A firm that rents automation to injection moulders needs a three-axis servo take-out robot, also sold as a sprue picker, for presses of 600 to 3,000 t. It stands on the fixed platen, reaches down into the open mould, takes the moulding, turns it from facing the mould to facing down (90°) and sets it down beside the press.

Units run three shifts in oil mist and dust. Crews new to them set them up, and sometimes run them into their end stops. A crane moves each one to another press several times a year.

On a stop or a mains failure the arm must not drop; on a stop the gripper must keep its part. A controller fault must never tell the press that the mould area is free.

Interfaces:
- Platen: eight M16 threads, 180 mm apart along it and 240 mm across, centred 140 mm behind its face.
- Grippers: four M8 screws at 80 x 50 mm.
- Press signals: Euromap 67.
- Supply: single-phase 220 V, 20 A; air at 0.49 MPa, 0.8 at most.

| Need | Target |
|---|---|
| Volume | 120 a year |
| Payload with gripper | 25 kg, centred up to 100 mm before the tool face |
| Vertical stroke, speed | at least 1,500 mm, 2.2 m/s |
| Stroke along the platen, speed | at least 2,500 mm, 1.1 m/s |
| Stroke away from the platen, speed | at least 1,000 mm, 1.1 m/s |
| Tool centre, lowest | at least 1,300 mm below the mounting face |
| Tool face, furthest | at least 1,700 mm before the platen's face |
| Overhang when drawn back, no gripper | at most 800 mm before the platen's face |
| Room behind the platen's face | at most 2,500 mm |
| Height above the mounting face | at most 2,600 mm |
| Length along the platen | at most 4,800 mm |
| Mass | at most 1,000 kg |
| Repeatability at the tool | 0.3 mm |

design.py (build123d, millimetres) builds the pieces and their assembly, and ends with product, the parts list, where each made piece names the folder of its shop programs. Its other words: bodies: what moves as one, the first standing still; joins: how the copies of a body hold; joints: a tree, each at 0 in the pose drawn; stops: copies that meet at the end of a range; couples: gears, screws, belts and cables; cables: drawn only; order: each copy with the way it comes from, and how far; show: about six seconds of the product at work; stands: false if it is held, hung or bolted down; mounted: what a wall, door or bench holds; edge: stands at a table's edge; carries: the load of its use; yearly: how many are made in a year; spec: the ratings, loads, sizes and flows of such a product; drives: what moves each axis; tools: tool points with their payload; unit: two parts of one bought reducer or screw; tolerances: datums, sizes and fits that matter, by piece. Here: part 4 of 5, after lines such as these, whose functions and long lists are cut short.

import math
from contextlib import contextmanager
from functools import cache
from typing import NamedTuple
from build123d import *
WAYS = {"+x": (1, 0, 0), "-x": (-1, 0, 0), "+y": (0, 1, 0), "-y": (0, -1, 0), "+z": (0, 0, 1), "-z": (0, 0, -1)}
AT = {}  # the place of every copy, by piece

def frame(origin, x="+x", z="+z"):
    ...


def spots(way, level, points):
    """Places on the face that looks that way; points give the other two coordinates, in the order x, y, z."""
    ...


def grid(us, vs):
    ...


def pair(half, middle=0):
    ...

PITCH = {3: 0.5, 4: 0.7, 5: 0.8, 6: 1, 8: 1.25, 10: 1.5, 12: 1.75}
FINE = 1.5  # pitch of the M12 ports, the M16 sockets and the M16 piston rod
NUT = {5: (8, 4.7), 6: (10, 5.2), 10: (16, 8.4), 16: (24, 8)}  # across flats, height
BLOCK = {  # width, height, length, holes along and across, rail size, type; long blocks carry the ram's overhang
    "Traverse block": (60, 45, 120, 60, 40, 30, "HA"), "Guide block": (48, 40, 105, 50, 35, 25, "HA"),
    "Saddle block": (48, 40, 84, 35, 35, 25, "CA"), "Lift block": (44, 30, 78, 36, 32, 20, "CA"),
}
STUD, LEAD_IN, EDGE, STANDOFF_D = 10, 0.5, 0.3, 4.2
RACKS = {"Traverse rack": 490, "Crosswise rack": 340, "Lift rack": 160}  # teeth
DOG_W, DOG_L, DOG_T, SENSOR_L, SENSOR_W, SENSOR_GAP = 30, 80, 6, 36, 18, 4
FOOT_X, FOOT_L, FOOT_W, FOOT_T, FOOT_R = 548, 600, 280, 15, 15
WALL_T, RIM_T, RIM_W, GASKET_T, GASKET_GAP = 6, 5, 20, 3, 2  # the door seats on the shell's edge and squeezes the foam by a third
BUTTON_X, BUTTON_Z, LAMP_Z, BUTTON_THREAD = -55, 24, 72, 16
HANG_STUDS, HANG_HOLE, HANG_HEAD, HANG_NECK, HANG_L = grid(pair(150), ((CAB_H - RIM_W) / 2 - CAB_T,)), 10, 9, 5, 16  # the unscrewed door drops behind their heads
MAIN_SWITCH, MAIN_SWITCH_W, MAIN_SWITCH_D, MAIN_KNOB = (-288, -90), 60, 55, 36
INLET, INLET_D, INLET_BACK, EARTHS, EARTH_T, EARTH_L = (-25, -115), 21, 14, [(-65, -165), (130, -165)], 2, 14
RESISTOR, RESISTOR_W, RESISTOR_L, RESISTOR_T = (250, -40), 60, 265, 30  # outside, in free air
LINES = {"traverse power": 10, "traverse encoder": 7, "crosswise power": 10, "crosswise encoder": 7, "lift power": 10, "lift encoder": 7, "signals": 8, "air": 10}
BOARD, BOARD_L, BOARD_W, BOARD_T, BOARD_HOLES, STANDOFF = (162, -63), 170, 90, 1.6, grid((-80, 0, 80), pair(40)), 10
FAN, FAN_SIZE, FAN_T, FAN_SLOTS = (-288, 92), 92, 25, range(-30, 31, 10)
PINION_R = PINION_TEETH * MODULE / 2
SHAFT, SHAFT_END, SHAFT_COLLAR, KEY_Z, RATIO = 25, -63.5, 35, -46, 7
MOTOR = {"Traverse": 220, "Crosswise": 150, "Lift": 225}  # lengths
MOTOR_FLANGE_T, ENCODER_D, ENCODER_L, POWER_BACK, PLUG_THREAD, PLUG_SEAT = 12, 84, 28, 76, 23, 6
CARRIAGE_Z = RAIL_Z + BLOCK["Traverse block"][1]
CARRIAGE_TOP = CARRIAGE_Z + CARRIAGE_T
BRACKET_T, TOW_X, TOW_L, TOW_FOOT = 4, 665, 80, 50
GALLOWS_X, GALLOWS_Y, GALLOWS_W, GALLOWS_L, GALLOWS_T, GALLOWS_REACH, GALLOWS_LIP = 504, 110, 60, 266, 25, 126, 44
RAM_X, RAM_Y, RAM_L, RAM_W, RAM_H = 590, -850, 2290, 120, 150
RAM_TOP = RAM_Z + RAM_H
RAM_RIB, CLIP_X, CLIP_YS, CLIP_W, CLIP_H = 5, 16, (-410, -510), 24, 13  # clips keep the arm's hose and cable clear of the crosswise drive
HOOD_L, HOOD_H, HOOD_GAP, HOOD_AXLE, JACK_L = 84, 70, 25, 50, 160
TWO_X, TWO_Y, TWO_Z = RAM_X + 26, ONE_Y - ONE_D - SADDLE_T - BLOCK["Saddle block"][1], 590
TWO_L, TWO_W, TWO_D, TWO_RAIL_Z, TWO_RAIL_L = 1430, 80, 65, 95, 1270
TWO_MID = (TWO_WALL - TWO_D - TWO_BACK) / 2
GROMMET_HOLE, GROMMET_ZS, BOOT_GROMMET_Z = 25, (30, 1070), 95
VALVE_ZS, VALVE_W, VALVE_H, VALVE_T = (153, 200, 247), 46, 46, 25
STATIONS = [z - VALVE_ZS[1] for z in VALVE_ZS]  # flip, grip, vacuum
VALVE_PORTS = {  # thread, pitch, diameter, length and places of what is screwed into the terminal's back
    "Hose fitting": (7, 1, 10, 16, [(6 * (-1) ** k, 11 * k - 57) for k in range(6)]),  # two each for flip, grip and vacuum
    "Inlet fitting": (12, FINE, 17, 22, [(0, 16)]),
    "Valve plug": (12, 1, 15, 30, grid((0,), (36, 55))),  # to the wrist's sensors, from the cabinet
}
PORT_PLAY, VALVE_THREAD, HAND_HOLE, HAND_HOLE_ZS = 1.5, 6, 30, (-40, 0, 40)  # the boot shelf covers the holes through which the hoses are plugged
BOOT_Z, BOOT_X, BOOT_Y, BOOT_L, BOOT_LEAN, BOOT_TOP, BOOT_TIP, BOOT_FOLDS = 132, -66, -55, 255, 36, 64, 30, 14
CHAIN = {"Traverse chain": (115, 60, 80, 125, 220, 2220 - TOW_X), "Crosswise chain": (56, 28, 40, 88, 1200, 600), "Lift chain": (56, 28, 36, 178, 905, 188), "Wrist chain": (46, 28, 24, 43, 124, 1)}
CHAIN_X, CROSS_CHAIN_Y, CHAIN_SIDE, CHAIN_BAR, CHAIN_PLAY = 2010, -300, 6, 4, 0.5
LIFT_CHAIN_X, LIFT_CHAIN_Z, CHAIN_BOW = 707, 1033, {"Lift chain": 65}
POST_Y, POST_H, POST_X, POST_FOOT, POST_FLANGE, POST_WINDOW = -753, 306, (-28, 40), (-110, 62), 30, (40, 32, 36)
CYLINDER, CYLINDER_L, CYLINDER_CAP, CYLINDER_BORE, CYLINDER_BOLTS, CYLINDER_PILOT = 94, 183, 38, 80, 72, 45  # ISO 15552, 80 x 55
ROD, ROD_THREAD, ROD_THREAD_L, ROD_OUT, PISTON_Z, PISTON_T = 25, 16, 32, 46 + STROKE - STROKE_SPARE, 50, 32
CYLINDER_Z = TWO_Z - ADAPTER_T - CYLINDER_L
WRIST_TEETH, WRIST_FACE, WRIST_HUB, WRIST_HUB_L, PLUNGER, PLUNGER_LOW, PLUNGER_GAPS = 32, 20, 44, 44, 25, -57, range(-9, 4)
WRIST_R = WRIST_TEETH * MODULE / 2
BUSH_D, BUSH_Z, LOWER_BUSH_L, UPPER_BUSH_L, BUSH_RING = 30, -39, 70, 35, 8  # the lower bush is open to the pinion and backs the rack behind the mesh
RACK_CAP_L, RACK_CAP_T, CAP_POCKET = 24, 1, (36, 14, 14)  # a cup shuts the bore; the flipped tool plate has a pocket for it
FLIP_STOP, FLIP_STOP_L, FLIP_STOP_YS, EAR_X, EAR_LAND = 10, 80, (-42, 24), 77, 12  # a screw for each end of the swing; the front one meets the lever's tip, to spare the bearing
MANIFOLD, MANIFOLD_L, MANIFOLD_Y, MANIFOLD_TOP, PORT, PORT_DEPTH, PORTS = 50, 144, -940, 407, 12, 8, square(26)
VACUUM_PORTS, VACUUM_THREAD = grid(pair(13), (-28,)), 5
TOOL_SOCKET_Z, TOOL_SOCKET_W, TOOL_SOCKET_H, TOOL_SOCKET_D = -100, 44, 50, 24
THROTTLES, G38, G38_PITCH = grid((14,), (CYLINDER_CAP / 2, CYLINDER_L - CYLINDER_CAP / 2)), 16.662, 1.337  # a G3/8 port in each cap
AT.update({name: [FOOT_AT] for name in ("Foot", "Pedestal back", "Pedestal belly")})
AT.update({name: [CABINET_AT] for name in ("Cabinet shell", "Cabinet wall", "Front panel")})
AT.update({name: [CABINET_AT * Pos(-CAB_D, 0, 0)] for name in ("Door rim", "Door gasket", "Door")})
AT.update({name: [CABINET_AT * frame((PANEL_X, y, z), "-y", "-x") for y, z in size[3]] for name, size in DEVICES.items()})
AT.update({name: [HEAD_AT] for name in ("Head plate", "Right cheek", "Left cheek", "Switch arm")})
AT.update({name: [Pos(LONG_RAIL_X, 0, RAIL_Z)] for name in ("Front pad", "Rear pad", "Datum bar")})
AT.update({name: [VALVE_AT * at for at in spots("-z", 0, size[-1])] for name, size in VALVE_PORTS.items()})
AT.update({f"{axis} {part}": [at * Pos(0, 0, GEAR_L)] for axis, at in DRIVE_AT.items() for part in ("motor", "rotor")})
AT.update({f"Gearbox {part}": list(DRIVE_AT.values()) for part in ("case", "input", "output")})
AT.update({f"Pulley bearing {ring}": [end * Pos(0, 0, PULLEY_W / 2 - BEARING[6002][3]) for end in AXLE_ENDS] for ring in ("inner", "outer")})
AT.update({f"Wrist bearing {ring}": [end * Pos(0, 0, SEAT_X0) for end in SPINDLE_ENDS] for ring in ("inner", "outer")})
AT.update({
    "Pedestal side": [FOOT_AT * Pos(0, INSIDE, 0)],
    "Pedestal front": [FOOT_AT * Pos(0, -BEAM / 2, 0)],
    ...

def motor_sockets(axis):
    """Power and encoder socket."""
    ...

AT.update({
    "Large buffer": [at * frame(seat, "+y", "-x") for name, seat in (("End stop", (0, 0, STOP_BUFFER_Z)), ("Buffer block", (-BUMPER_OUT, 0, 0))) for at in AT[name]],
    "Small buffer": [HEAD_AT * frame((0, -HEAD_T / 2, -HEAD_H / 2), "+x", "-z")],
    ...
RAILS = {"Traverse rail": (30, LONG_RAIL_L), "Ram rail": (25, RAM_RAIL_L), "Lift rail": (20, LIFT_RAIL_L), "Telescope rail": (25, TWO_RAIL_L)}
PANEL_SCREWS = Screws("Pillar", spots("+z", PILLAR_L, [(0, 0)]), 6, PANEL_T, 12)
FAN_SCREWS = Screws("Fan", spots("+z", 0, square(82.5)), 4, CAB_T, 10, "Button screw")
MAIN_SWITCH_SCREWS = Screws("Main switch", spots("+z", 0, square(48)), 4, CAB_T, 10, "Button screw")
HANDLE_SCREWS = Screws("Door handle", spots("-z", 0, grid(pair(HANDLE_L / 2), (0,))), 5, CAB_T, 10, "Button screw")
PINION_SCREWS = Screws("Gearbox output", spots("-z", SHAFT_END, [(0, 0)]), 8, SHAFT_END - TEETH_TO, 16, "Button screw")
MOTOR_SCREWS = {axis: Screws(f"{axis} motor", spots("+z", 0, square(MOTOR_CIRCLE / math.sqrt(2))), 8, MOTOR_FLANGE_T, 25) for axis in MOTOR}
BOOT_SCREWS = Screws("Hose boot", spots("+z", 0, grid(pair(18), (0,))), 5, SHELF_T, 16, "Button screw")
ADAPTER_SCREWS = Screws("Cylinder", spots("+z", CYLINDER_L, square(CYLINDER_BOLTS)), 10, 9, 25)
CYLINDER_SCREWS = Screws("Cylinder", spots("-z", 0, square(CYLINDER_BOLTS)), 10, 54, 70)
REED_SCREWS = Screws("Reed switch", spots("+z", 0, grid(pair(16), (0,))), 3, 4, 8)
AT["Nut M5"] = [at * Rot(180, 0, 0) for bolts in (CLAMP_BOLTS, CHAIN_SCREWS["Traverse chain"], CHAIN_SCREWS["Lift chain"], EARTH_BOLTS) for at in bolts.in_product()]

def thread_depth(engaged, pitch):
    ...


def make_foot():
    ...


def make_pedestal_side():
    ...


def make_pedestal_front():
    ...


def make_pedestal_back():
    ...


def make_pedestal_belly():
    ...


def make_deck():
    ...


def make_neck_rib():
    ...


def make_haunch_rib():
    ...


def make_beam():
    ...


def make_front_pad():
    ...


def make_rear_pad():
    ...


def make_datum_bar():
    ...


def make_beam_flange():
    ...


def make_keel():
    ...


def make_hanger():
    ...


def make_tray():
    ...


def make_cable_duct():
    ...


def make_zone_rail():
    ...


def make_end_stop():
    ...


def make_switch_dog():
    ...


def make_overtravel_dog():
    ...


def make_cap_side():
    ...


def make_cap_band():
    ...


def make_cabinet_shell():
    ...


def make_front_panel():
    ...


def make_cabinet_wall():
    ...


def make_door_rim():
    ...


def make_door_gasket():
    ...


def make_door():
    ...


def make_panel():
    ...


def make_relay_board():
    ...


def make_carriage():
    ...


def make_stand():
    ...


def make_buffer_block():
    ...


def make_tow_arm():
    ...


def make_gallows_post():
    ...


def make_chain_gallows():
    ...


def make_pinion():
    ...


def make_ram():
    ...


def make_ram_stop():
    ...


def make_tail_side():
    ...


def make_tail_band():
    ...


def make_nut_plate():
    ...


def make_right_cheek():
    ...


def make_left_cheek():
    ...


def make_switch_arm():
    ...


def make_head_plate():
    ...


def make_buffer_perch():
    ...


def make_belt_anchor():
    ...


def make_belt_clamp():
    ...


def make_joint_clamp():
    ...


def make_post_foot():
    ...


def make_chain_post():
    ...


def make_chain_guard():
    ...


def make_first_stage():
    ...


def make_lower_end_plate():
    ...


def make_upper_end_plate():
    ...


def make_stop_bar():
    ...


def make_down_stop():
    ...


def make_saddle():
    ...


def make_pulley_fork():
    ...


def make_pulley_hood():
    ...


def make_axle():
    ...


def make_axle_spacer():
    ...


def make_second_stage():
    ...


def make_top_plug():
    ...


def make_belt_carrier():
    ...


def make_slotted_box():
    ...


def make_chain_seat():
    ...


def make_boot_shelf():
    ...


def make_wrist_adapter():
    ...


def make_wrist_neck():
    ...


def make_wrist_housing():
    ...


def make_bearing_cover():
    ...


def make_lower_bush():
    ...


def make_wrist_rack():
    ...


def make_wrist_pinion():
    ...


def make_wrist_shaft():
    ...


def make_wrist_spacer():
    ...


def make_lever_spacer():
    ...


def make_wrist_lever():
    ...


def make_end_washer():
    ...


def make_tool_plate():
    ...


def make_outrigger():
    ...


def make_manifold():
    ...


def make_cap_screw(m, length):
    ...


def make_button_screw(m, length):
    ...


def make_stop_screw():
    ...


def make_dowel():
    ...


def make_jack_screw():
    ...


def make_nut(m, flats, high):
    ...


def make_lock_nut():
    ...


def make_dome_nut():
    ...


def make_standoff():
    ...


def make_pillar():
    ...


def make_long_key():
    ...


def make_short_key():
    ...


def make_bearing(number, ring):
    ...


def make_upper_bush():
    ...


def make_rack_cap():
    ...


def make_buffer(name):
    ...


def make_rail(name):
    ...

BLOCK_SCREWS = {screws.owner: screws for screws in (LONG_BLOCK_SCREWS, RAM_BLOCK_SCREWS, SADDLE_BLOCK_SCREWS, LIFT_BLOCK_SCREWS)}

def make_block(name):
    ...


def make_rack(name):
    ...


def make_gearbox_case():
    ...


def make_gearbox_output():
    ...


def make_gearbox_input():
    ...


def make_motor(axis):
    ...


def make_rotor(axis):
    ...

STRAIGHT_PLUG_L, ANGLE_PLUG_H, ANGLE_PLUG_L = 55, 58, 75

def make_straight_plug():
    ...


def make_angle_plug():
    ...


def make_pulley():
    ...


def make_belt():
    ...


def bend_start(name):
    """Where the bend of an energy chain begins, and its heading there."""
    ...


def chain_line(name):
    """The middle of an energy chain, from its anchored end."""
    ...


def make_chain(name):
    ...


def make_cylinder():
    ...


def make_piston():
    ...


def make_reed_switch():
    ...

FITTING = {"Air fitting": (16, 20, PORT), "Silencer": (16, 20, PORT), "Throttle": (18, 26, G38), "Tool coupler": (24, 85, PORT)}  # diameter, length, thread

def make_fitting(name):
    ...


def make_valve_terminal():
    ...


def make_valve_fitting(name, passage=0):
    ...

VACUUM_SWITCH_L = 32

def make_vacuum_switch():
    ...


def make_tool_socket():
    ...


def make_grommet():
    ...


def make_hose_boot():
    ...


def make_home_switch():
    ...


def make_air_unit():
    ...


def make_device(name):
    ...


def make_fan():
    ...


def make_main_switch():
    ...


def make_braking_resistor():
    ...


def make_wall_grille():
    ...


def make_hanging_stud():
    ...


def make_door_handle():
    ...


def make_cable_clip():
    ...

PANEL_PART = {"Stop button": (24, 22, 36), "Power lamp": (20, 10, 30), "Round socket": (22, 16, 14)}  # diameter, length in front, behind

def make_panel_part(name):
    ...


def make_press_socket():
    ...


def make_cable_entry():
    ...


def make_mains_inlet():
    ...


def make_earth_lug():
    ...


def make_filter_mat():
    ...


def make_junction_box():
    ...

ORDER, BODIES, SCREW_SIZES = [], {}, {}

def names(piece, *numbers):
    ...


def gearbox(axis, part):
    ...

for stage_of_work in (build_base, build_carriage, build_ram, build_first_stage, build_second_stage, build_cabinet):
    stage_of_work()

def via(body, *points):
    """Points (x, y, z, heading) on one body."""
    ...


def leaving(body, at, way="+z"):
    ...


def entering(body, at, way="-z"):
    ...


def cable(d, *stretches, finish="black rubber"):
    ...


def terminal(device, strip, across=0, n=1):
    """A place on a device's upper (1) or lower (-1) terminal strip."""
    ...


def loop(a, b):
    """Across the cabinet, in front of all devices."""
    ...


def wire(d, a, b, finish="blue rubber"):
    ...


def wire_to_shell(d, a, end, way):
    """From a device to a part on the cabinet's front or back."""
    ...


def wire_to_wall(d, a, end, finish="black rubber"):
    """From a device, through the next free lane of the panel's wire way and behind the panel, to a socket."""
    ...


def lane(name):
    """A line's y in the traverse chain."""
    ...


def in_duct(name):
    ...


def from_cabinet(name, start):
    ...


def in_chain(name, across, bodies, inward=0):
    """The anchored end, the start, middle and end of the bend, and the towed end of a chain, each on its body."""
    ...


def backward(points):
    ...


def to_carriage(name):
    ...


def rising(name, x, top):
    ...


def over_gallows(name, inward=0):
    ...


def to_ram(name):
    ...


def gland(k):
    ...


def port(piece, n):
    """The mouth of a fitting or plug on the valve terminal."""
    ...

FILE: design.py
def to_arm(side, end):
    """Under the clips and the lift motor, where the crosswise drive never comes, then through the lift chain and down the tube."""
    across, (end_x, end_y, low) = 10 * side, end.position
    clip_x, lying, x = RAM_X + CLIP_X + 5.5 * side, RAM_TOP + 5.5, LIFT_CHAIN_X + across
    y, z, down_x, down_y = TWO_Y + TWO_MID - 5 * side, TWO_Z + GROMMET_ZS[1], end_x - 32, end_y - 6 * side
    chain = in_chain("Lift chain", across, ["ram"] + ["first stage"] * 3 + ["second stage"])
    bend = AT["Lift chain"][0] * bend_start("Lift chain") * Pos(0, 0, across)
    chain[:2] = via("ram", (x, AT["Lift chain"][0].position.Y, RAM_TOP + 59, "+z")) + via("first stage", (*bend.position, tuple(bend.x_axis.direction)))
    return (via("ram", *((clip_x, clip_y, lying, "-y") for clip_y in (*CLIP_YS, CLIP_YS[1] - 50)), (RAM_X + RAM_W / 2 + 5, CLIP_YS[1] - 100 + 7 * side, lying, "+x"),
                (x, POST_Y + 85, RAM_TOP + 20, "-y"), (x, POST_Y + 20, RAM_TOP + 27, "-y")) + chain
            + via("second stage", (TWO_X + 46, y, z, "-x"), (TWO_X + 20, y, z, "-x"), (down_x, down_y, z - 42, "-z"), (down_x, down_y, low + 34, "-z")) + entering("second stage", end))


def motor_cable(axis, k):
    name, n = f"{axis.lower()} {('power', 'encoder')[k]}", list(MOTOR).index(axis) + 1
    if axis == "Lift":
        x, y, z = (AT["Angle plug"][k] * Pos(ANGLE_PLUG_L, 0, ANGLE_PLUG_H)).position
        end = to_ram(name) + via("ram", (x, CROSS_CHAIN_Y - 50 - 15 * (1 - k), z - 105, "+z"), (x, y, z, "-y"))
    else:
        x, y, z = (AT["Straight plug"][2 * n - 2 + k] * Pos(0, 0, STRAIGHT_PLUG_L)).position
        over = [(GALLOWS_X - 10, lane(name), RAM_TOP + 75, "+x"), (RAM_X + 40, lane(name), RAM_TOP + 75, "+x"), (x, lane(name) + 40 * k, z - 40, (0, -1 + k, 1))]
        end = (rising(name, x, z - 70) if axis == "Traverse" else rising(name, GALLOWS_X - 90, RAM_TOP) + via("carriage", *over)) + via("carriage", (x, y, z, "-y"))
    return cable(LINES[name], from_cabinet(name, terminal("Servo drive", -1, 20 * k - 20, n)), to_carriage(name), end)


def to_manifold(start, lane_x, dy, dz, across):
    """From the valves, down the tube, out of the grommet and through the wrist's chain."""
    _, port_y, high = start.position
    side, mid, out = TWO_X + TWO_W / 2, TWO_Y + TWO_MID + dy, TWO_Z + GROMMET_ZS[0] + dz
    lane_y = TWO_Y + TWO_MID + math.copysign(18, port_y - TWO_Y - TWO_MID + 1)
    x, y, z = (AT["Wrist chain"][0] * Pos(0, dz, across)).position
    return (leaving("second stage", start)
            + via("second stage", (TWO_X + lane_x, lane_y, high - 30, "-z"), (TWO_X + lane_x, lane_y, TWO_Z + BOOT_GROMMET_Z, "-z"), (TWO_X + 22 + dz / 2, mid + dy, out + 18, "-z"),
                  (side + 2, mid, out, "+x"), (side + 45 + dz, mid, out - 35, "-z"), (side + 20 + dz, mid - 5, CYLINDER_Z + 80, "-z"), (x + 58, y + 4, z + 20, "-z"), (x + 29, y + 4, z - 21, "-x"))
            + in_chain("Wrist chain", across, ["second stage"] * 4, dz))


def tool_hose(k):
    """Two for vacuum, then two for grip."""
    fitting, *lanes = [(4, -8, 6, -3, -13), (5, -8, -6, -3, -6.5), (2, 2, 3.5, 3.5, 6.5), (3, 2, -3.5, 3.5, 13)][k]
    return cable(6, to_manifold(port("Hose fitting", fitting), *lanes), entering("second stage", AT["Air fitting"][k] * Pos(0, 0, FITTING["Air fitting"][1])))


def tool_socket(x, z):
    """A gland on the tool socket's top."""
    return AT["Tool socket"][0] * frame((x, TOOL_SOCKET_H / 2, z), "+x", "+y")


def sensor_cable():
    x, y, _ = tool_socket(0, 18).position
    return cable(5, to_manifold(port("Valve plug", 0), -18, 0, -5, 0), via("second stage", (x - 6, y, MANIFOLD_TOP + 5, "-z")), entering("second stage", tool_socket(0, 18)))


def vacuum_lead(k):
    start = AT["Vacuum switch"][k] * Pos(0, 0, VACUUM_SWITCH_L)
    x, y, z = start.position
    return cable(3, leaving("second stage", start), via("second stage", (x - 10, y, z - 12, "-z")), entering("second stage", tool_socket(MANIFOLD_Y - y, 19)))


def through_boot(k):
    """From the flip valve to the boot's tip."""
    start, dy = port("Hose fitting", k), 3.5 * (-1) ** k
    (x, y, z), mid, out = AT["Hose boot"][0].position, TWO_Y + TWO_MID + dy, TWO_Z + BOOT_GROMMET_Z
    return leaving("second stage", start) + via("second stage", (TWO_X - 3, start.position.Y, out + 25, "-z"), (TWO_X - TWO_W / 2 + 8, mid, out, "-x"), (TWO_X - TWO_W / 2 - 4, mid, out, "-x"),
                                                (x + 30, y + 8 + dy, out, "-x"), (x + 9, y + dy, out - 25, (BOOT_LEAN, 0, -BOOT_L)), (x + BOOT_LEAN, y + dy, z - BOOT_L, "-z"))


def flip_hose(k):
    x, y, z = (AT["Throttle"][k] * Pos(0, 0, FITTING["Throttle"][1])).position
    tip = TWO_Z + BOOT_Z - BOOT_L
    way = [(x - 16, y - 18, tip - 24, (-1, 1, 0)), (x - 32, y + 2, tip, "+z"), (x - 22, y + 3, z - 22, "+z")] if k else [(x - 22, y - 8, z + 20, "-z")]
    return cable(6, through_boot(k), via("second stage", *way, (x, y, z, "+x")))


def reed_lead(k):
    """Round the cylinder and along the neck to the tool socket."""
    x, y, z = (AT["Reed switch"][k] * Pos(0, 7, 6)).position
    side, end = TWO_X - CYLINDER / 2 - 4, tool_socket(19, 6 + 6 * k)
    level = CYLINDER_Z - 18 - 5 * k
    return cable(3, via("second stage", (x, y, z, "-x"), (side + 8 - 5 * k, y, z - 20, "-z"), (side, y + 8 - 5 * k, level + 20, "-z"), (side, y + 30, level, "+y"), (side, end.position.Y - 30, level - 6, "+y")),
                 entering("second stage", end))


def switch_lead(piece, n, k):
    """From a switch on the carriage to a gland of the junction box."""
    start = AT[piece][n] * Pos(-SENSOR_L / 2, 0, SENSOR_W / 2)
    (x, y, z), (box_x, box_y, box_z) = start.position, gland(k).position
    out = box_y + 20 + 6 * k
    way = [(GALLOWS_X, out, z, "-x"), (box_x, out, box_z - 25, "+z")] if z < CARRIAGE_Z else [((x + box_x) / 2, box_y + 20, z - 18, "-x")]
    clear_of_arm = [(TOW_X - 5, y, z, "-x"), (TOW_X - 80, out, z, "-x")] * (piece == "Area switch")
    return cable(4, leaving("carriage", start, "-x"), via("carriage", *clear_of_arm, *way), entering("carriage", gland(k)))


def lift_switch_lead(piece, n, k, inward):
    """From a switch on the head, along the ram and through its chain."""
    start = AT[piece][n] * Pos(-SENSOR_L / 2, 0, SENSOR_W / 2)
    x, y, z = start.position
    way = [(x - 9, y + 22, z + 20 + inward, "+y"), (x - 9, RAM_Y + 80, z + 20 + inward, "+y"), (x + 6 - inward, RAM_Y + 280, RAM_TOP + 6, "+y"),
           (RAM_X - 50 - inward, RAM_Y + 360, RAM_TOP + 4, (1, 3, 0))]
    return cable(4, leaving("ram", start, "-x"), via("ram", *way), backward(over_gallows("lift switches", inward)), entering("carriage", gland(k)))


def resistor_cable():
    start, end = terminal("Servo drive", -1, 20, 3), AT["Braking resistor"][0] * frame((-RESISTOR_W / 2, 70, RESISTOR_T / 2), "+y", "-x")
    _, y, z = in_duct("air").position
    return cable(LINES["air"], leaving("frame", start), loop(start, in_duct("air")), via("frame", (0, y, z, "+x"), (20, y, z, "+x"), (55, y + 40, z + 15, "+y")), entering("frame", end), finish="white rubber")


def board_terminal(x, y):
    return AT["Relay board"][0] * Pos(x, y, BOARD_T)


BOARD_TERMINALS = {"J1": (-62, -38), "J2": (36, -38), "J3": (-64, 38), "J4": (-26, 38), "J5": (40, 38), "J6": (-30, -38)}  # 24 V, controller, brake, mould, ejector and mode, area switches
SOCKET_BACKS = [at * Pos(0, 0, -PANEL_PART["Round socket"][2]) for at in AT["Round socket"]]
PRESS_PINS = [AT["Press socket"][0] * Pos(x, 0, -10) for x in (-42, -14, 14, 42)]
MAIN_IN, MAIN_OUT = (AT["Main switch"][0] * Pos(0, y, -MAIN_SWITCH_D) for y in pair(15))
INLET_PINS, EARTH = AT["Mains inlet"][0] * Pos(0, 0, -INLET_BACK), "#9bb52a rubber"
WALL_EARTH, DOOR_EARTH = (at * Pos(EARTH_L, 0, 8) for at in AT["Earth lug"])
CABLES = [
    *(motor_cable(axis, k) for axis in MOTOR for k in (0, 1)),
    cable(LINES["signals"], from_cabinet("signals", terminal("Terminal block", 1, 0, 2)), to_carriage("signals"), rising("signals", gland(2).position.X, CARRIAGE_TOP + 15), entering("carriage", gland(2))),
    cable(LINES["signals"], leaving("carriage", gland(4)), over_gallows("signals"), to_arm(-1, port("Valve plug", 1))),
    cable(LINES["air"], leaving("frame", AT["Air unit"][0] * Pos(-30, 0, 34), "-x"), via("frame", (FOOT_X + 130, 175, 560, "+z"), (FOOT_X + 230, 165, 650, "+x"), (FOOT_X + 400, *tuple(in_duct("air").position)[1:], "+x")),
          to_carriage("air"), to_ram("air"), to_arm(1, port("Inlet fitting", 0))),
    *(tool_hose(k) for k in range(4)),
    *(line(k) for line in (flip_hose, reed_lead, vacuum_lead) for k in range(2)),
    sensor_cable(),
    switch_lead("Home switch", 0, 0), switch_lead("Area switch", 0, 1), switch_lead("Home switch", 1, 3),
    lift_switch_lead("Home switch", 2, 5, -3), lift_switch_lead("Area switch", 1, 6, 3),
    cable(4, leaving("frame", AT["Air unit"][0] * Pos(24, 20, 62)), leaving("frame", AT["Air unit"][0] * Pos(50, 24, 88), "+x"), entering("frame", AT["Round socket"][2] * Pos(0, 0, 5))),
    wire_to_shell(4, terminal("Power supply", 1, -15), AT["Fan"][0] * Pos(0, 0, -FAN_T), "+y"),
    wire_to_wall(8, MAIN_IN * Rot(180, 0, 0), INLET_PINS),
    wire_to_shell(8, terminal("Breaker", 1), MAIN_OUT, "+y"),
    cable(4, leaving("frame", INLET_PINS * Pos(0, -7, 0), "-z"), entering("frame", WALL_EARTH), finish=EARTH),
    wire_to_wall(4, terminal("Terminal block", -1, 25), WALL_EARTH * Rot(180, 0, 0), EARTH),
    cable(4, leaving("frame", terminal("Terminal block", -1, -25)), entering("frame", DOOR_EARTH), finish=EARTH),
    wire(8, terminal("Breaker", -1), terminal("Mains filter", -1), "black rubber"),
    wire(8, terminal("Mains filter", 1), terminal("Contactor", 1), "black rubber"),
    wire(6, terminal("Mains filter", 1, 15), terminal("Power supply", -1), "black rubber"),
    wire(8, terminal("Contactor", -1), terminal("Terminal block", -1), "black rubber"),
    *(wire(7, terminal("Terminal block", 1, 40 - 20 * n), terminal("Servo drive", 1, -15, n), "black rubber") for n in (1, 2, 3)),
    resistor_cable(),
    *(wire(5, terminal("Controller", 1, -20 * n), terminal("Servo drive", 1, 15, n), "grey rubber") for n in (1, 2, 3)),
    wire(4, terminal("Power supply", 1, 15), terminal("Controller", -1, -40)),
    wire(4, terminal("Power supply", 1, 5), terminal("Safety relay", -1, 4)),
    wire(4, terminal("Safety relay", -1, -4), terminal("Contactor", 1, 14)),
    *(wire(4, terminal("Safety relay", 1, 6 * n), terminal("Servo drive", 1, 27, n), "yellow rubber") for n in (1, 2, 3)),  # safe torque off; from drive 3 also the resistor's thermal switch
    wire(4, terminal("Contactor", -1, 14), terminal("Safety relay", -1, -11), "yellow rubber"),  # mirror contact
    wire(4, terminal("Safety relay", -1, 11), terminal("Terminal block", -1, 20, 2), "yellow rubber"),  # the flip valve's supply
    wire(4, terminal("Safety relay", 1, -17), terminal("Controller", -1, 80), "yellow rubber"),  # quick stop
    wire(8, terminal("Controller", -1, -70), terminal("Terminal block", -1, 0, 2), "grey rubber"),
    wire(4, terminal("Terminal block", -1, -20, 2), board_terminal(*BOARD_TERMINALS["J6"])),  # area switches
    wire(4, terminal("Safety relay", 1, -6), board_terminal(*BOARD_TERMINALS["J1"])),
    wire(6, terminal("Controller", -1), board_terminal(*BOARD_TERMINALS["J2"])),
    wire(4, board_terminal(*BOARD_TERMINALS["J3"]), terminal("Servo drive", -1, -28, 3)),
    wire_to_wall(7, terminal("Controller", -1, -20), PRESS_PINS[0], "grey rubber"),  # mould open and closed, ejector back and forward, automatic, reject
    wire_to_wall(6, terminal("Safety relay", 1, -12), PRESS_PINS[1], "yellow rubber"),  # stops both ways, and the press's guards
    *(wire_to_wall(5, board_terminal(*BOARD_TERMINALS[name]), pins) for name, pins in zip(("J4", "J5"), PRESS_PINS[2:])),
    *(wire_to_wall(5, terminal("Safety relay", -1, x), SOCKET_BACKS[k], "yellow rubber") for x, k in ((-17, 0), (17, 3))),  # the pendant's stop and enabling switch; the guard gate
    *(wire_to_wall(5, terminal("Controller", -1, 20 * n), SOCKET_BACKS[n - 1]) for n in (1, 2, 3)),
    *(wire_to_shell(4, start, AT[name][0] * Pos(0, 0, -PANEL_PART[name][2]), "-y") for name, start in (("Stop button", terminal("Safety relay", 1)), ("Power lamp", terminal("Power supply", 1, -5)))),
]


# ================================================================ list of pieces
PAINT, PURPLE, GREY, BLACK = "#d3d5e1 paint", "#2c1b73 paint", "#939eab paint", "black plastic"
MADE = [  # material, finish, pieces
    ("mild steel S235", PAINT, ["Foot", "Pedestal side", "Pedestal front", "Pedestal back", "Pedestal belly", "Deck", "Neck rib", "Haunch rib", "Beam", "Beam flange", "Keel", "Hanger", "End stop",
                                "Cabinet wall", "Carriage", "Tow arm", "Chain gallows", "Post foot", "Chain post", "Door rim", "Boot shelf", "Pulley fork", "Pulley hood", "Outrigger", "Front pad", "Rear pad", "Datum bar"]),
    ("structural steel S355", "zinc steel", ["Down stop"]),
    ("steel DC01", PAINT, ["Tray", "Cable duct", "Cabinet shell", "Door", "Slotted box", "Front panel", "Zone rail"]),
    ("steel DC01", PURPLE, ["Cap side", "Cap band", "Tail side", "Tail band"]),
    ("mild steel S235", "zinc steel", ["Switch dog", "Overtravel dog", "Nut plate", "Buffer perch", "Chain guard", "Stop bar"]),
    ("galvanised steel DX51D", "zinc steel", ["Panel"]),
    ("foam", "black foam", ["Door gasket"]),
    ("FR4", "green plastic", ["Relay board"]),
    ("aluminium 6063-T6", PAINT, ["Ram", "First stage", "Second stage"]),
    ("aluminium 6061-T6", GREY, ["Right cheek", "Left cheek", "Tool plate"]),
    ("steel C45", GREY, ["Wrist lever"]),
    ("phosphor bronze", "bronze", ["Lower bush"]),
    ("aluminium 6061-T6", "aluminium", ["Stand", "Buffer block", "Ram stop", "Head plate", "Belt anchor", "Belt clamp", "Joint clamp", "Gallows post", "Lower end plate", "Upper end plate", "Switch arm", "Top plug", "Belt carrier", "Chain seat",
                                        "Wrist adapter", "Wrist neck", "Wrist housing"]),
    ("aluminium 6061-T6", "black paint", ["Saddle", "Bearing cover"]),
    ("aluminium 6061-T6", PAINT, ["Manifold"]),
    ("alloy steel 42CrMo4", "blackened steel", ["Pinion", "Wrist pinion", "Wrist rack"]),
    ("steel C45", "blackened steel", ["Wrist shaft", "Axle"]),
    ("free-cutting steel 11SMnPb30", "blackened steel", ["Axle spacer", "Wrist spacer", "Lever spacer", "End washer"]),
]


def thread(d, z0, z1, male=False, pitch=None, places=(Pos(),)):
    return [{"male": male, "d": d, "pitch": pitch or PITCH[d], "from": tuple((at * Pos(0, 0, z0)).position), "to": tuple((at * Pos(0, 0, z1)).position)} for at in places]


def tapped(screws, piece=None):
    return thread(screws.m, 0, -thread_depth(screws.length - screws.grip, PITCH[screws.m]), places=screws.seen_by(piece))


def bought(name, material, finish, grams, threads=()):
    return {"bought": name, "material": material, "finish": finish, "grams": grams, **({"threads": threads} if threads else {})}


SERVO = {
    "Traverse": ("AC servo motor 220 V 1.5 kW 8 A, 7.2 N m to 2000 rpm, 3000 rpm at most, 17-bit absolute encoder", 6200, 1900),
    "Crosswise": ("AC servo motor 220 V 1 kW 5.6 A, 4.8 N m to 2000 rpm, 3000 rpm at most, 17-bit absolute encoder", 5000, 1500),
    "Lift": ("AC servo motor 220 V 2 kW 11 A, 9.5 N m to 2000 rpm, 3000 rpm at most, 17-bit absolute encoder, spring-applied brake 24 V 23 W 16 N m", 7000, 2200),
}
REDUCER = "planetary gearbox size 90, 7:1, 8 arcmin, 150 N m peak, with input clamp hub and taper roller output bearings for 6 kN"
LIFT_LINKS = round(chain_line("Lift chain").length / CHAIN["Lift chain"][2])
AIR_CYLINDER = "pneumatic cylinder ISO 15552 80 x 55, double acting, cushioned, magnetic piston, rod end M16x1.5"
BOUGHT = {
    **{piece: {"bought": size, "finish": "blackened steel"} for piece, size in SCREW_SIZES.items()},
    **{piece: {"bought": size} for piece, size in (("Stop screw", f"ISO4026 M{FLIP_STOP}x{FLIP_STOP_L}"), ("Stop nut", f"ISO4032 M{FLIP_STOP}"), ("Jack screw", f"ROD M6x{JACK_L}"), ("Nut M5", "ISO7040 M5"), ("Nut M6", "ISO4032 M6"), ("Dome nut", "DIN1587 M6"),
                                                   ("Panel nut", "ISO4035 M16x1.5"), ("Rod nut", "ISO4035 M16x1.5"), ("Standoff", f"STANDOFF M3x{STANDOFF}"))},
    **{f"{use} bearing {ring}": {"bought": f"BEARING {number}"} for use, number in (("Pulley", 6002), ("Wrist", 6005)) for ring in ("inner", "outer")},
    **{f"{axis} motor": bought(name, "aluminium", "black paint", grams, thread(PLUG_THREAD, 0, STUD, True, 1, motor_sockets(axis))) for axis, (name, grams, _) in SERVO.items()},
    **{f"{axis} rotor": bought(name, "steel", "steel", grams) for axis, (name, _, grams) in SERVO.items()},
    "Gearbox case": bought(REDUCER, "steel", "aluminium", 3200, tapped(MOTOR_SCREWS["Traverse"], "Gearbox case")),
    "Gearbox input": bought(REDUCER, "steel", "steel", 400),
    "Gearbox output": bought(REDUCER, "steel", "steel", 1100, tapped(PINION_SCREWS)),
    "Straight plug": bought("keyed circular plug M23, 250 V 20 A", "PA6", BLACK, 60, thread(PLUG_THREAD, 0, STUD + 2, pitch=1)),
    "Angle plug": bought("keyed circular angle plug M23, 250 V 20 A", "PA6", BLACK, 90, thread(PLUG_THREAD, 0, STUD + 2, pitch=1)),
    **{piece: bought(f"hardened profile rail HGR{size} x {length}", "bearing steel", "steel", round({30: 4.47, 25: 3.21, 20: 2.21}[size] * length)) for piece, (size, length) in RAILS.items()},
    **{piece: bought(f"linear ball bearing block HGH{BLOCK[piece][5]}{BLOCK[piece][6]}", "bearing steel", finish, grams, tapped(BLOCK_SCREWS[piece]))
       for piece, finish, grams in (("Traverse block", "steel", 1160), ("Guide block", "blackened steel", 690), ("Saddle block", "blackened steel", 510), ("Lift block", "blackened steel", 300))},
    **{piece: bought(f"gear rack module 2, 24 x 24, {teeth} teeth, hardened and ground", "steel C45", "blackened steel", 25 * teeth) for piece, teeth in RACKS.items()},
    "Long key": bought("parallel key DIN 6885 A 8 x 7 x 32", "steel C45", "steel", 13),
    "Short key": bought("parallel key DIN 6885 B 8 x 7 x 20", "steel C45", "steel", 9),
    "Dowel": bought("hardened dowel pin 12 m6 x 32", "steel", "steel", 28),
    "Pulley": bought("toothed idler pulley 8M, 24 teeth, flanged, for a 40 belt", "aluminium", "aluminium", 250),
    "Belt": bought("steel-cord toothed belt 8M x 40, open length", "TPU", "white plastic", 850),
    "Large buffer": bought("urethane buffer 50 x 50, 90 Shore A, with steel face and M10 stud", "TPU", "#d9a441 plastic", 190, thread(10, 0, -STUD, True)),
    "Small buffer": bought("urethane buffer 20 x 20 with M6 stud", "TPU", "#d9a441 plastic", 12, thread(6, 0, -STUD, True)),
    "Drop buffer": bought("urethane buffer 50 x 50 with steel face and M10 stud, 300 J over 25 mm", "TPU", BLACK, 190, thread(10, 0, -STUD, True)),
    "Traverse chain": bought("energy chain 52 x 103, least radius 125", "PA6-GF30", BLACK, 4600),
    "Crosswise chain": bought("energy chain 20 x 44, least radius 75", "PA6-GF30", BLACK, 1700),
    "Lift chain": bought(f"energy chain 20 x 44, least radius 75, {LIFT_LINKS} links", "PA6-GF30", BLACK, 1250),  # it arches freely with the arm up; with the arm down, its bend spans just the gap between its two runs
    "Wrist chain": bought("energy chain 20 x 34, least radius 38", "PA6-GF30", BLACK, 190),
    "Cylinder": bought(AIR_CYLINDER, "aluminium", "aluminium", 1500, [*tapped(ADAPTER_SCREWS), *tapped(CYLINDER_SCREWS), *tapped(REED_SCREWS, "Cylinder"),
                                                                      *thread(G38, 0, -PORT_DEPTH - 3, pitch=G38_PITCH, places=spots("-x", -CYLINDER / 2, THROTTLES))]),
    "Piston": bought(AIR_CYLINDER, "steel", "chrome", 560, thread(ROD_THREAD, -ROD_OUT, -ROD_OUT - ROD_THREAD_L, True, FINE)),
    "Reed switch": bought("cylinder reed sensor 24 V", "PA6", BLACK, 12),
    **{piece: bought(name, "PA6", BLACK, grams, thread(PORT, 0, -PORT_DEPTH, True, FINE))
       for piece, name, grams in (("Air fitting", "push-in fitting M12x1.5", 10), ("Silencer", "exhaust silencer M12x1.5", 10), ("Tool coupler", "quick coupler with filter M12x1.5", 60))},
    "Throttle": bought("one-way flow control fitting G3/8", "PA6", BLACK, 40, thread(G38, 0, -PORT_DEPTH, True, G38_PITCH)),
    "Valve terminal": bought("rear-ported valve terminal 24 V 7.5 W with manual overrides: 5/3 closed-centre solenoid valve, 5/2 detented solenoid valve, twin vacuum ejector", "aluminium", "aluminium", 420,
                             thread(PORT, 0, -PORT_DEPTH - 3, pitch=FINE, places=spots("+z", VALVE_T, grid((0,), STATIONS)))
                             + [each for m, pitch, *_, places in VALVE_PORTS.values() for each in thread(m, 0, VALVE_THREAD + 3, pitch=pitch, places=spots("+z", 0, places))]),
    **{piece: bought(name, "brass", finish, grams, thread(VALVE_PORTS[piece][0], 0, -VALVE_THREAD, True, VALVE_PORTS[piece][1])) for piece, name, finish, grams in (
        ("Hose fitting", "push-in fitting M7 with hexagon socket, for 6 mm hose", "nickel", 5), ("Inlet fitting", "push-in fitting M12x1.5 with hexagon socket, for 10 mm hose", "nickel", 18),
        ("Valve plug", "keyed M12 connector, 17 pins", BLACK, 15))},
    "Vacuum switch": bought("vacuum sensor 24 V with M5 port, switching at -50 kPa", "PBT-GF30", BLACK, 12, thread(VACUUM_THREAD, 0, -3.5, True)),
    "Tool socket": bought("sensor junction box 24 V with two keyed M12 sockets for the gripper's part sensors", "PA6", BLACK, 70),
    "Upper bush": bought(f"sintered bronze bush {PLUNGER} x {BUSH_D} x {UPPER_BUSH_L}", "sintered bronze", "bronze", 52),
    "Rack cap": bought(f"drawn steel cup plug {BUSH_D} x {RACK_CAP_L}", "steel", "zinc steel", 22),
    "Cable clip": bought("steel half saddle for two 10 mm lines", "steel", "zinc steel", 10),
    "Main switch": bought("two-pole rotary main switch 230 V 32 A, lockable, with shrouded terminals", "PA6", "red plastic", 180, tapped(MAIN_SWITCH_SCREWS)),
    "Braking resistor": bought("braking resistor 25 ohm, rated 400 W, in a sealed aluminium case with thermal switch", "aluminium", "aluminium", 900),
    "Wall grille": bought("vent grille 150 x 34", "PA6", BLACK, 35),
    "Hanging stud": bought("headed hanging stud M5", "steel", "zinc steel", 5, thread(HANG_NECK, 0, -RIM_T, True)),
    "Door handle": bought("bow handle 120, tapped M5", "aluminium", "black paint", 55, tapped(HANDLE_SCREWS)),
    "Junction box": bought("junction box with terminals and seven cable glands", "PA6", "grey plastic", 110),
    "Mains inlet": bought("keyed three-pin flange inlet, size 21, 250 V 30 A", "PA6", BLACK, 25),
    "Earth lug": bought("earth ring terminal M5 with toothed washer", "copper", "zinc steel", 3),
    "Filter mat": bought("self-adhesive filter mat 230 x 130", "foam", "grey foam", 8),
    "Grommet": bought("rubber grommet 25", "rubber", "black rubber", 4),

    "Hose boot": bought("tapered corrugated hose boot 64 to 30 x 255", "PA6", BLACK, 170, tapped(BOOT_SCREWS)),
    **{piece: bought("inductive proximity sensor 24 V PNP 200 mA, 18 x 18 x 36, sensing 8 mm from its upper face", "PBT-GF30", "#d9792b plastic", 30) for piece in ("Home switch", "Area switch")},
    "Air unit": bought("filter regulator G3/8, 0.8 MPa, with lockable shut-off and vent valve, gauge and pressure sensor", "aluminium", "dark grey paint", 950),
    "Pillar": bought("hexagon spacer M6 x 50, male and female", "steel", "zinc steel", 50, thread(6, 0, -WALL_T, True) + tapped(PANEL_SCREWS)),
    **{piece: bought(name, material, finish, grams) for piece, name, material, finish, grams in (
        ("Servo drive", "AC servo drive 220 V 2 kW, 12 A, 25 A peak, with safe torque off, dynamic brake and built-in braking resistor of 25 ohm, rated 80 W", "aluminium", "dark grey plastic", 1800),
        ("Controller", "three-axis robot controller 24 V 15 W, with 32 isolated inputs and 16 outputs", "steel", "dark grey paint", 1100),
        ("Safety relay", "configurable safety relay 24 V 5 W, six two-channel inputs, feedback loop, instant and delayed outputs", "PA6", "yellow plastic", 300),
        ("Breaker", "two-pole circuit breaker 230 V 25 A", "PA6", "white plastic", 230),
        ("Mains filter", "mains filter 250 V 25 A", "steel", "zinc steel", 350),
        ("Contactor", "contactor 230 V 25 A, coil 24 V 5 W, with mirror contact", "PA6", "grey plastic", 450),
        ("Power supply", "power supply 220 V to 24 V 5 A", "aluminium", "aluminium", 600),
        ("Terminal block", "terminal block 32 A with earth terminals", "PA6", "grey plastic", 150))},
    "Fan": bought("fan 24 V 3 W, 92 x 25", "PBT-GF30", BLACK, 90, tapped(FAN_SCREWS)),
    **{piece: bought(name, "PA6", finish, 20, thread(BUTTON_THREAD, 0, -14, True, FINE)) for piece, name, finish in (
        ("Stop button", "emergency stop button 16 mm, two break contacts, 24 V", "red plastic"), ("Power lamp", "pilot lamp 16 mm, 24 V 0.5 W", "#4d9a8c plastic"),
        ("Round socket", "keyed panel socket M16, 19 pins, 60 V 3 A", BLACK))},
    "Cable entry": bought("cable entry frame with eight grommets and strain relief", "PA6", BLACK, 60),
    "Press socket": bought("rectangular 50-pin socket for the press's Euromap 67 cable", "aluminium", "black paint", 220),
}

if __name__ == "__main__":
    assembly = Compound(children=[
        *[at * make_foot() for at in AT["Foot"]],  # Foot
        *[at * make_pedestal_side() for at in AT["Pedestal side"]],  # Pedestal side
        *[at * make_pedestal_front() for at in AT["Pedestal front"]],  # Pedestal front
        *[at * make_pedestal_back() for at in AT["Pedestal back"]],  # Pedestal back
        *[at * make_pedestal_belly() for at in AT["Pedestal belly"]],  # Pedestal belly
        *[at * make_deck() for at in AT["Deck"]],  # Deck
        *[at * make_neck_rib() for at in AT["Neck rib"]],  # Neck rib
        *[at * make_haunch_rib() for at in AT["Haunch rib"]],  # Haunch rib
        *[at * make_beam() for at in AT["Beam"]],  # Beam
        *[at * make_beam_flange() for at in AT["Beam flange"]],  # Beam flange
        *[at * make_keel() for at in AT["Keel"]],  # Keel
        *[at * make_hanger() for at in AT["Hanger"]],  # Hanger
        *[at * make_end_stop() for at in AT["End stop"]],  # End stop
        *[at * make_cabinet_wall() for at in AT["Cabinet wall"]],  # Cabinet wall
        *[at * make_carriage() for at in AT["Carriage"]],  # Carriage
        *[at * make_tow_arm() for at in AT["Tow arm"]],  # Tow arm
        *[at * make_chain_gallows() for at in AT["Chain gallows"]],  # Chain gallows
        *[at * make_post_foot() for at in AT["Post foot"]],  # Post foot
        *[at * make_chain_post() for at in AT["Chain post"]],  # Chain post
        *[at * make_door_rim() for at in AT["Door rim"]],  # Door rim
        *[at * make_boot_shelf() for at in AT["Boot shelf"]],  # Boot shelf
        *[at * make_pulley_fork() for at in AT["Pulley fork"]],  # Pulley fork
        *[at * make_pulley_hood() for at in AT["Pulley hood"]],  # Pulley hood
        *[at * make_outrigger() for at in AT["Outrigger"]],  # Outrigger
        *[at * make_tray() for at in AT["Tray"]],  # Tray
        *[at * make_cable_duct() for at in AT["Cable duct"]],  # Cable duct
        *[at * make_cabinet_shell() for at in AT["Cabinet shell"]],  # Cabinet shell
        *[at * make_door() for at in AT["Door"]],  # Door
        *[at * make_slotted_box() for at in AT["Slotted box"]],  # Slotted box
        *[at * make_cap_side() for at in AT["Cap side"]],  # Cap side
        *[at * make_cap_band() for at in AT["Cap band"]],  # Cap band
        *[at * make_tail_side() for at in AT["Tail side"]],  # Tail side
        *[at * make_tail_band() for at in AT["Tail band"]],  # Tail band
        *[at * make_switch_dog() for at in AT["Switch dog"]],  # Switch dog
        *[at * make_overtravel_dog() for at in AT["Overtravel dog"]],  # Overtravel dog
        *[at * make_nut_plate() for at in AT["Nut plate"]],  # Nut plate
        *[at * make_buffer_perch() for at in AT["Buffer perch"]],  # Buffer perch
        *[at * make_chain_guard() for at in AT["Chain guard"]],  # Chain guard
        *[at * make_stop_bar() for at in AT["Stop bar"]],  # Stop bar
        *[at * make_panel() for at in AT["Panel"]],  # Panel
        *[at * make_door_gasket() for at in AT["Door gasket"]],  # Door gasket
        *[at * make_relay_board() for at in AT["Relay board"]],  # Relay board
        *[at * make_ram() for at in AT["Ram"]],  # Ram
        *[at * make_first_stage() for at in AT["First stage"]],  # First stage
        *[at * make_second_stage() for at in AT["Second stage"]],  # Second stage
        *[at * make_right_cheek() for at in AT["Right cheek"]],  # Right cheek
        *[at * make_left_cheek() for at in AT["Left cheek"]],  # Left cheek
        *[at * make_wrist_lever() for at in AT["Wrist lever"]],  # Wrist lever
        *[at * make_tool_plate() for at in AT["Tool plate"]],  # Tool plate
        *[at * make_stand() for at in AT["Stand"]],  # Stand
        *[at * make_buffer_block() for at in AT["Buffer block"]],  # Buffer block
        *[at * make_ram_stop() for at in AT["Ram stop"]],  # Ram stop
        *[at * make_head_plate() for at in AT["Head plate"]],  # Head plate
        *[at * make_belt_anchor() for at in AT["Belt anchor"]],  # Belt anchor
        *[at * make_belt_clamp() for at in AT["Belt clamp"]],  # Belt clamp
        *[at * make_joint_clamp() for at in AT["Joint clamp"]],  # Joint clamp
        *[at * make_gallows_post() for at in AT["Gallows post"]],  # Gallows post
        *[at * make_lower_end_plate() for at in AT["Lower end plate"]],  # Lower end plate
        *[at * make_upper_end_plate() for at in AT["Upper end plate"]],  # Upper end plate
        *[at * make_down_stop() for at in AT["Down stop"]],  # Down stop
        *[at * make_top_plug() for at in AT["Top plug"]],  # Top plug
        *[at * make_belt_carrier() for at in AT["Belt carrier"]],  # Belt carrier
        *[at * make_chain_seat() for at in AT["Chain seat"]],  # Chain seat
        *[at * make_wrist_adapter() for at in AT["Wrist adapter"]],  # Wrist adapter
        *[at * make_wrist_neck() for at in AT["Wrist neck"]],  # Wrist neck
        *[at * make_wrist_housing() for at in AT["Wrist housing"]],  # Wrist housing
        *[at * make_saddle() for at in AT["Saddle"]],  # Saddle
        *[at * make_bearing_cover() for at in AT["Bearing cover"]],  # Bearing cover
        *[at * make_manifold() for at in AT["Manifold"]],  # Manifold
        *[at * make_pinion() for at in AT["Pinion"]],  # Pinion
        *[at * make_wrist_pinion() for at in AT["Wrist pinion"]],  # Wrist pinion
        *[at * make_wrist_rack() for at in AT["Wrist rack"]],  # Wrist rack
        *[at * make_wrist_shaft() for at in AT["Wrist shaft"]],  # Wrist shaft
        *[at * make_axle() for at in AT["Axle"]],  # Axle
        *[at * make_axle_spacer() for at in AT["Axle spacer"]],  # Axle spacer
        *[at * make_wrist_spacer() for at in AT["Wrist spacer"]],  # Wrist spacer
        *[at * make_lever_spacer() for at in AT["Lever spacer"]],  # Lever spacer
        *[at * make_end_washer() for at in AT["End washer"]],  # End washer
        *[at * make_front_pad() for at in AT["Front pad"]],  # Front pad
        *[at * make_rear_pad() for at in AT["Rear pad"]],  # Rear pad
        *[at * make_datum_bar() for at in AT["Datum bar"]],  # Datum bar
        *[at * make_zone_rail() for at in AT["Zone rail"]],  # Zone rail
        *[at * make_front_panel() for at in AT["Front panel"]],  # Front panel
        *[at * make_switch_arm() for at in AT["Switch arm"]],  # Switch arm
        *[at * make_stop_screw() for at in AT["Stop screw"]],  # Stop screw
        *[at * make_nut(FLIP_STOP, *NUT[FLIP_STOP]) for at in AT["Stop nut"]],  # Stop nut
        *[at * make_dowel() for at in AT["Dowel"]],  # Dowel
        *[at * make_jack_screw() for at in AT["Jack screw"]],  # Jack screw
        *[at * make_lock_nut() for at in AT["Nut M5"]],  # Nut M5
        *[at * make_nut(6, *NUT[6]) for at in AT["Nut M6"]],  # Nut M6
        *[at * make_dome_nut() for at in AT["Dome nut"]],  # Dome nut
        *[at * make_nut(BUTTON_THREAD, *NUT[16]) for at in AT["Panel nut"]],  # Panel nut
        *[at * make_nut(ROD_THREAD, *NUT[16]) for at in AT["Rod nut"]],  # Rod nut
        *[at * make_standoff() for at in AT["Standoff"]],  # Standoff
        *[at * make_bearing(6002, "inner") for at in AT["Pulley bearing inner"]],  # Pulley bearing inner
        *[at * make_bearing(6002, "outer") for at in AT["Pulley bearing outer"]],  # Pulley bearing outer
        *[at * make_bearing(6005, "inner") for at in AT["Wrist bearing inner"]],  # Wrist bearing inner
        *[at * make_bearing(6005, "outer") for at in AT["Wrist bearing outer"]],  # Wrist bearing outer
        *[at * make_motor("Traverse") for at in AT["Traverse motor"]],  # Traverse motor
        *[at * make_motor("Crosswise") for at in AT["Crosswise motor"]],  # Crosswise motor
        *[at * make_motor("Lift") for at in AT["Lift motor"]],  # Lift motor
        *[at * make_rotor("Traverse") for at in AT["Traverse rotor"]],  # Traverse rotor
        *[at * make_rotor("Crosswise") for at in AT["Crosswise rotor"]],  # Crosswise rotor
        *[at * make_rotor("Lift") for at in AT["Lift rotor"]],  # Lift rotor
        *[at * make_gearbox_case() for at in AT["Gearbox case"]],  # Gearbox case
        *[at * make_gearbox_input() for at in AT["Gearbox input"]],  # Gearbox input
        *[at * make_gearbox_output() for at in AT["Gearbox output"]],  # Gearbox output
        *[at * make_straight_plug() for at in AT["Straight plug"]],  # Straight plug
        *[at * make_angle_plug() for at in AT["Angle plug"]],  # Angle plug
        *[at * make_rail("Traverse rail") for at in AT["Traverse rail"]],  # Traverse rail
        *[at * make_rail("Ram rail") for at in AT["Ram rail"]],  # Ram rail
        *[at * make_rail("Lift rail") for at in AT["Lift rail"]],  # Lift rail
        *[at * make_rail("Telescope rail") for at in AT["Telescope rail"]],  # Telescope rail
        *[at * make_block("Traverse block") for at in AT["Traverse block"]],  # Traverse block
        *[at * make_block("Guide block") for at in AT["Guide block"]],  # Guide block
        *[at * make_block("Saddle block") for at in AT["Saddle block"]],  # Saddle block
        *[at * make_block("Lift block") for at in AT["Lift block"]],  # Lift block
        *[at * make_rack("Traverse rack") for at in AT["Traverse rack"]],  # Traverse rack
        *[at * make_rack("Crosswise rack") for at in AT["Crosswise rack"]],  # Crosswise rack
        *[at * make_rack("Lift rack") for at in AT["Lift rack"]],  # Lift rack
        *[at * make_long_key() for at in AT["Long key"]],  # Long key
        *[at * make_short_key() for at in AT["Short key"]],  # Short key
        *[at * make_pulley() for at in AT["Pulley"]],  # Pulley
        *[at * make_belt() for at in AT["Belt"]],  # Belt
        *[at * make_buffer("Large buffer") for at in AT["Large buffer"]],  # Large buffer
        *[at * make_buffer("Small buffer") for at in AT["Small buffer"]],  # Small buffer
        *[at * make_buffer("Drop buffer") for at in AT["Drop buffer"]],  # Drop buffer
        *[at * make_chain("Traverse chain") for at in AT["Traverse chain"]],  # Traverse chain
        *[at * make_chain("Crosswise chain") for at in AT["Crosswise chain"]],  # Crosswise chain
        *[at * make_chain("Lift chain") for at in AT["Lift chain"]],  # Lift chain
        *[at * make_chain("Wrist chain") for at in AT["Wrist chain"]],  # Wrist chain
        *[at * make_cylinder() for at in AT["Cylinder"]],  # Cylinder
        *[at * make_piston() for at in AT["Piston"]],  # Piston
        *[at * make_reed_switch() for at in AT["Reed switch"]],  # Reed switch
        *[at * make_fitting("Air fitting") for at in AT["Air fitting"]],  # Air fitting
        *[at * make_fitting("Silencer") for at in AT["Silencer"]],  # Silencer
        *[at * make_fitting("Tool coupler") for at in AT["Tool coupler"]],  # Tool coupler
        *[at * make_fitting("Throttle") for at in AT["Throttle"]],  # Throttle
        *[at * make_valve_terminal() for at in AT["Valve terminal"]],  # Valve terminal
        *[at * make_valve_fitting("Hose fitting", 4) for at in AT["Hose fitting"]],  # Hose fitting
        *[at * make_valve_fitting("Inlet fitting", 6) for at in AT["Inlet fitting"]],  # Inlet fitting
        *[at * make_valve_fitting("Valve plug") for at in AT["Valve plug"]],  # Valve plug
        *[at * make_vacuum_switch() for at in AT["Vacuum switch"]],  # Vacuum switch
        *[at * make_tool_socket() for at in AT["Tool socket"]],  # Tool socket
        *[at * make_rack_cap() for at in AT["Rack cap"]],  # Rack cap
        *[at * make_cable_clip() for at in AT["Cable clip"]],  # Cable clip
        *[at * make_upper_bush() for at in AT["Upper bush"]],  # Upper bush
        *[at * make_lower_bush() for at in AT["Lower bush"]],  # Lower bush
        *[at * make_junction_box() for at in AT["Junction box"]],  # Junction box
        *[at * make_mains_inlet() for at in AT["Mains inlet"]],  # Mains inlet
        *[at * make_earth_lug() for at in AT["Earth lug"]],  # Earth lug
        *[at * make_filter_mat() for at in AT["Filter mat"]],  # Filter mat
        *[at * make_grommet() for at in AT["Grommet"]],  # Grommet
        *[at * make_hose_boot() for at in AT["Hose boot"]],  # Hose boot
        *[at * make_home_switch() for at in AT["Home switch"]],  # Home switch
        *[at * make_home_switch() for at in AT["Area switch"]],  # Area switch
        *[at * make_air_unit() for at in AT["Air unit"]],  # Air unit
        *[at * make_pillar() for at in AT["Pillar"]],  # Pillar
        *[at * make_device("Servo drive") for at in AT["Servo drive"]],  # Servo drive
        *[at * make_device("Controller") for at in AT["Controller"]],  # Controller
        *[at * make_device("Safety relay") for at in AT["Safety relay"]],  # Safety relay
        *[at * make_device("Breaker") for at in AT["Breaker"]],  # Breaker
        *[at * make_device("Mains filter") for at in AT["Mains filter"]],  # Mains filter
        *[at * make_device("Contactor") for at in AT["Contactor"]],  # Contactor
        *[at * make_device("Power supply") for at in AT["Power supply"]],  # Power supply
        *[at * make_device("Terminal block") for at in AT["Terminal block"]],  # Terminal block
        *[at * make_braking_resistor() for at in AT["Braking resistor"]],  # Braking resistor
        *[at * make_main_switch() for at in AT["Main switch"]],  # Main switch
        *[at * make_wall_grille() for at in AT["Wall grille"]],  # Wall grille
        *[at * make_hanging_stud() for at in AT["Hanging stud"]],  # Hanging stud
        *[at * make_door_handle() for at in AT["Door handle"]],  # Door handle
        *[at * make_fan() for at in AT["Fan"]],  # Fan
        *[at * make_panel_part("Stop button") for at in AT["Stop button"]],  # Stop button
        *[at * make_panel_part("Power lamp") for at in AT["Power lamp"]],  # Power lamp
        *[at * make_panel_part("Round socket") for at in AT["Round socket"]],  # Round socket
        *[at * make_cable_entry() for at in AT["Cable entry"]],  # Cable entry
        *[at * make_press_socket() for at in AT["Press socket"]],  # Press socket
        *[at * make_button_screw(4, 8) for at in AT["Button screw M4x8"]],  # Button screw M4x8
        *[at * make_button_screw(4, 10) for at in AT["Button screw M4x10"]],  # Button screw M4x10
        *[at * make_button_screw(5, 8) for at in AT["Button screw M5x8"]],  # Button screw M5x8
        *[at * make_button_screw(5, 10) for at in AT["Button screw M5x10"]],  # Button screw M5x10
        *[at * make_button_screw(5, 12) for at in AT["Button screw M5x12"]],  # Button screw M5x12
        *[at * make_button_screw(5, 16) for at in AT["Button screw M5x16"]],  # Button screw M5x16
        *[at * make_button_screw(5, 20) for at in AT["Button screw M5x20"]],  # Button screw M5x20
        *[at * make_button_screw(8, 16) for at in AT["Button screw M8x16"]],  # Button screw M8x16
        *[at * make_cap_screw(3, 8) for at in AT["Cap screw M3x8"]],  # Cap screw M3x8
        *[at * make_cap_screw(3, 20) for at in AT["Cap screw M3x20"]],  # Cap screw M3x20
        *[at * make_cap_screw(4, 12) for at in AT["Cap screw M4x12"]],  # Cap screw M4x12
        *[at * make_cap_screw(4, 16) for at in AT["Cap screw M4x16"]],  # Cap screw M4x16
        *[at * make_cap_screw(4, 30) for at in AT["Cap screw M4x30"]],  # Cap screw M4x30
        *[at * make_cap_screw(5, 20) for at in AT["Cap screw M5x20"]],  # Cap screw M5x20
        *[at * make_cap_screw(5, 30) for at in AT["Cap screw M5x30"]],  # Cap screw M5x30
        *[at * make_cap_screw(5, 45) for at in AT["Cap screw M5x45"]],  # Cap screw M5x45
        *[at * make_cap_screw(6, 12) for at in AT["Cap screw M6x12"]],  # Cap screw M6x12
        *[at * make_cap_screw(6, 16) for at in AT["Cap screw M6x16"]],  # Cap screw M6x16
        *[at * make_cap_screw(6, 20) for at in AT["Cap screw M6x20"]],  # Cap screw M6x20
        *[at * make_cap_screw(6, 25) for at in AT["Cap screw M6x25"]],  # Cap screw M6x25
        *[at * make_cap_screw(6, 30) for at in AT["Cap screw M6x30"]],  # Cap screw M6x30
        *[at * make_cap_screw(6, 80) for at in AT["Cap screw M6x80"]],  # Cap screw M6x80
        *[at * make_cap_screw(8, 20) for at in AT["Cap screw M8x20"]],  # Cap screw M8x20
        *[at * make_cap_screw(8, 25) for at in AT["Cap screw M8x25"]],  # Cap screw M8x25
        *[at * make_cap_screw(8, 30) for at in AT["Cap screw M8x30"]],  # Cap screw M8x30
        *[at * make_cap_screw(8, 35) for at in AT["Cap screw M8x35"]],  # Cap screw M8x35
        *[at * make_cap_screw(8, 40) for at in AT["Cap screw M8x40"]],  # Cap screw M8x40
        *[at * make_cap_screw(8, 60) for at in AT["Cap screw M8x60"]],  # Cap screw M8x60
        *[at * make_cap_screw(10, 20) for at in AT["Cap screw M10x20"]],  # Cap screw M10x20
        *[at * make_cap_screw(10, 25) for at in AT["Cap screw M10x25"]],  # Cap screw M10x25
        *[at * make_cap_screw(10, 30) for at in AT["Cap screw M10x30"]],  # Cap screw M10x30
        *[at * make_cap_screw(10, 35) for at in AT["Cap screw M10x35"]],  # Cap screw M10x35
        *[at * make_cap_screw(10, 70) for at in AT["Cap screw M10x70"]],  # Cap screw M10x70
        *[at * make_cap_screw(12, 35) for at in AT["Cap screw M12x35"]],  # Cap screw M12x35
    ])

WELDS = [  # MIG fillet welds
    *grid(("Foot-1",), ("Pedestal side-1", "Pedestal front-1", "Pedestal back-1", "Pedestal belly-1")),
    *grid(("Pedestal side-1",), ("Neck rib-1", "Neck rib-2", "Haunch rib-1")),
    *grid(("Pedestal side-1", "Pedestal front-1"), ("Pedestal back-1", "Pedestal belly-1", "Deck-1")),
    *grid(("Beam-1",), ("Beam flange-1", "Front pad-1", "Rear pad-1", *names("Keel"), *names("Hanger"))),
    *grid(("Tray-1",), names("Hanger")), *grid(("Cap band-1",), names("Cap side")), *grid(("Tail band-1",), names("Tail side")),
    *grid(("Cabinet shell-1",), ("Cabinet wall-1", "Door rim-1", "Front panel-1")), ("Post foot-1", "Chain post-1"),
    ("Rear pad-1", "Datum bar-1"),  # plug welded, so that its flanks stay free
]
DRIVEN = {"Traverse": ("carriage", 1), "Crosswise": ("carriage", -1), "Lift": ("ram", -1)}  # what carries the drive, and the pinion's sense
MOTOR_TORQUE = {"Traverse": (7.2, 21.6), "Crosswise": (4.8, 14.4), "Lift": (9.5, 21.6)}  # rated and peak; the drive's 25 A limit the lift's peak
MOTOR_RPM, EFFICIENCY, AIR_MPA = 3000, 0.96, (0.49, 0.8)
THRUST = {axis: [round(torque * RATIO * EFFICIENCY * 1000 / PINION_R) for torque in torques] for axis, torques in MOTOR_TORQUE.items()}
FLIP_TORQUE = [round(pressure * math.pi * CYLINDER_BORE ** 2 / 4 * WRIST_R / 1000) for pressure in AIR_MPA]
PAYLOAD = 25  # centred up to 100 before the tool face; the controller holds the tool to 6 m/s2, at which this asks 67 of the wrist's 79 N m


def joint(name, kind, on, moves, at, axis, span=None):
    return {"name": name, "type": kind, "on": on, "moves": moves, "at": tuple(at.position), "axis": WAYS.get(axis, axis), **({"range": span} if span else {})}


product = {
    "name": "Three-axis servo take-out robot",
    "yearly": 120,
    "pieces": {**{piece: {"folder": piece.lower().replace(" ", "_"), "material": material, "finish": finish} for material, finish, pieces in MADE for piece in pieces}, **BOUGHT},
    "bodies": BODIES,
    "joins": [
        *([*copies, "weld"] for copies in WELDS),
        *([copy, "Panel-1", "press"] for copy in names("Standoff")),
        *([f"{piece}-1", "Wrist housing-1", "press"] for piece in ("Upper bush", "Lower bush", "Rack cap")),
        *([f"Pinion-{n}", gearbox(axis, "output"), "glue"] for n, axis in enumerate(MOTOR, 1)),  # high-strength anaerobic retaining compound on the degreased and primed seat and key, so that they reverse without play
        *([copy, f"Nut plate-{1 + k // 2}", "press"] for k, copy in enumerate(names("Dowel"))),
        *([copy, "Second stage-1", "snap"] for copy in names("Grommet")),
        *([f"{axis} rotor-1", gearbox(axis, "input"), "clamp"] for axis in MOTOR),
        ["Filter mat-1", "Door-1", "glue"],
    ],
    "tolerances": {"together": [["Ram", "Nut plate"]]},  # the dowel holes are reamed through both, with the nut plate screwed in place
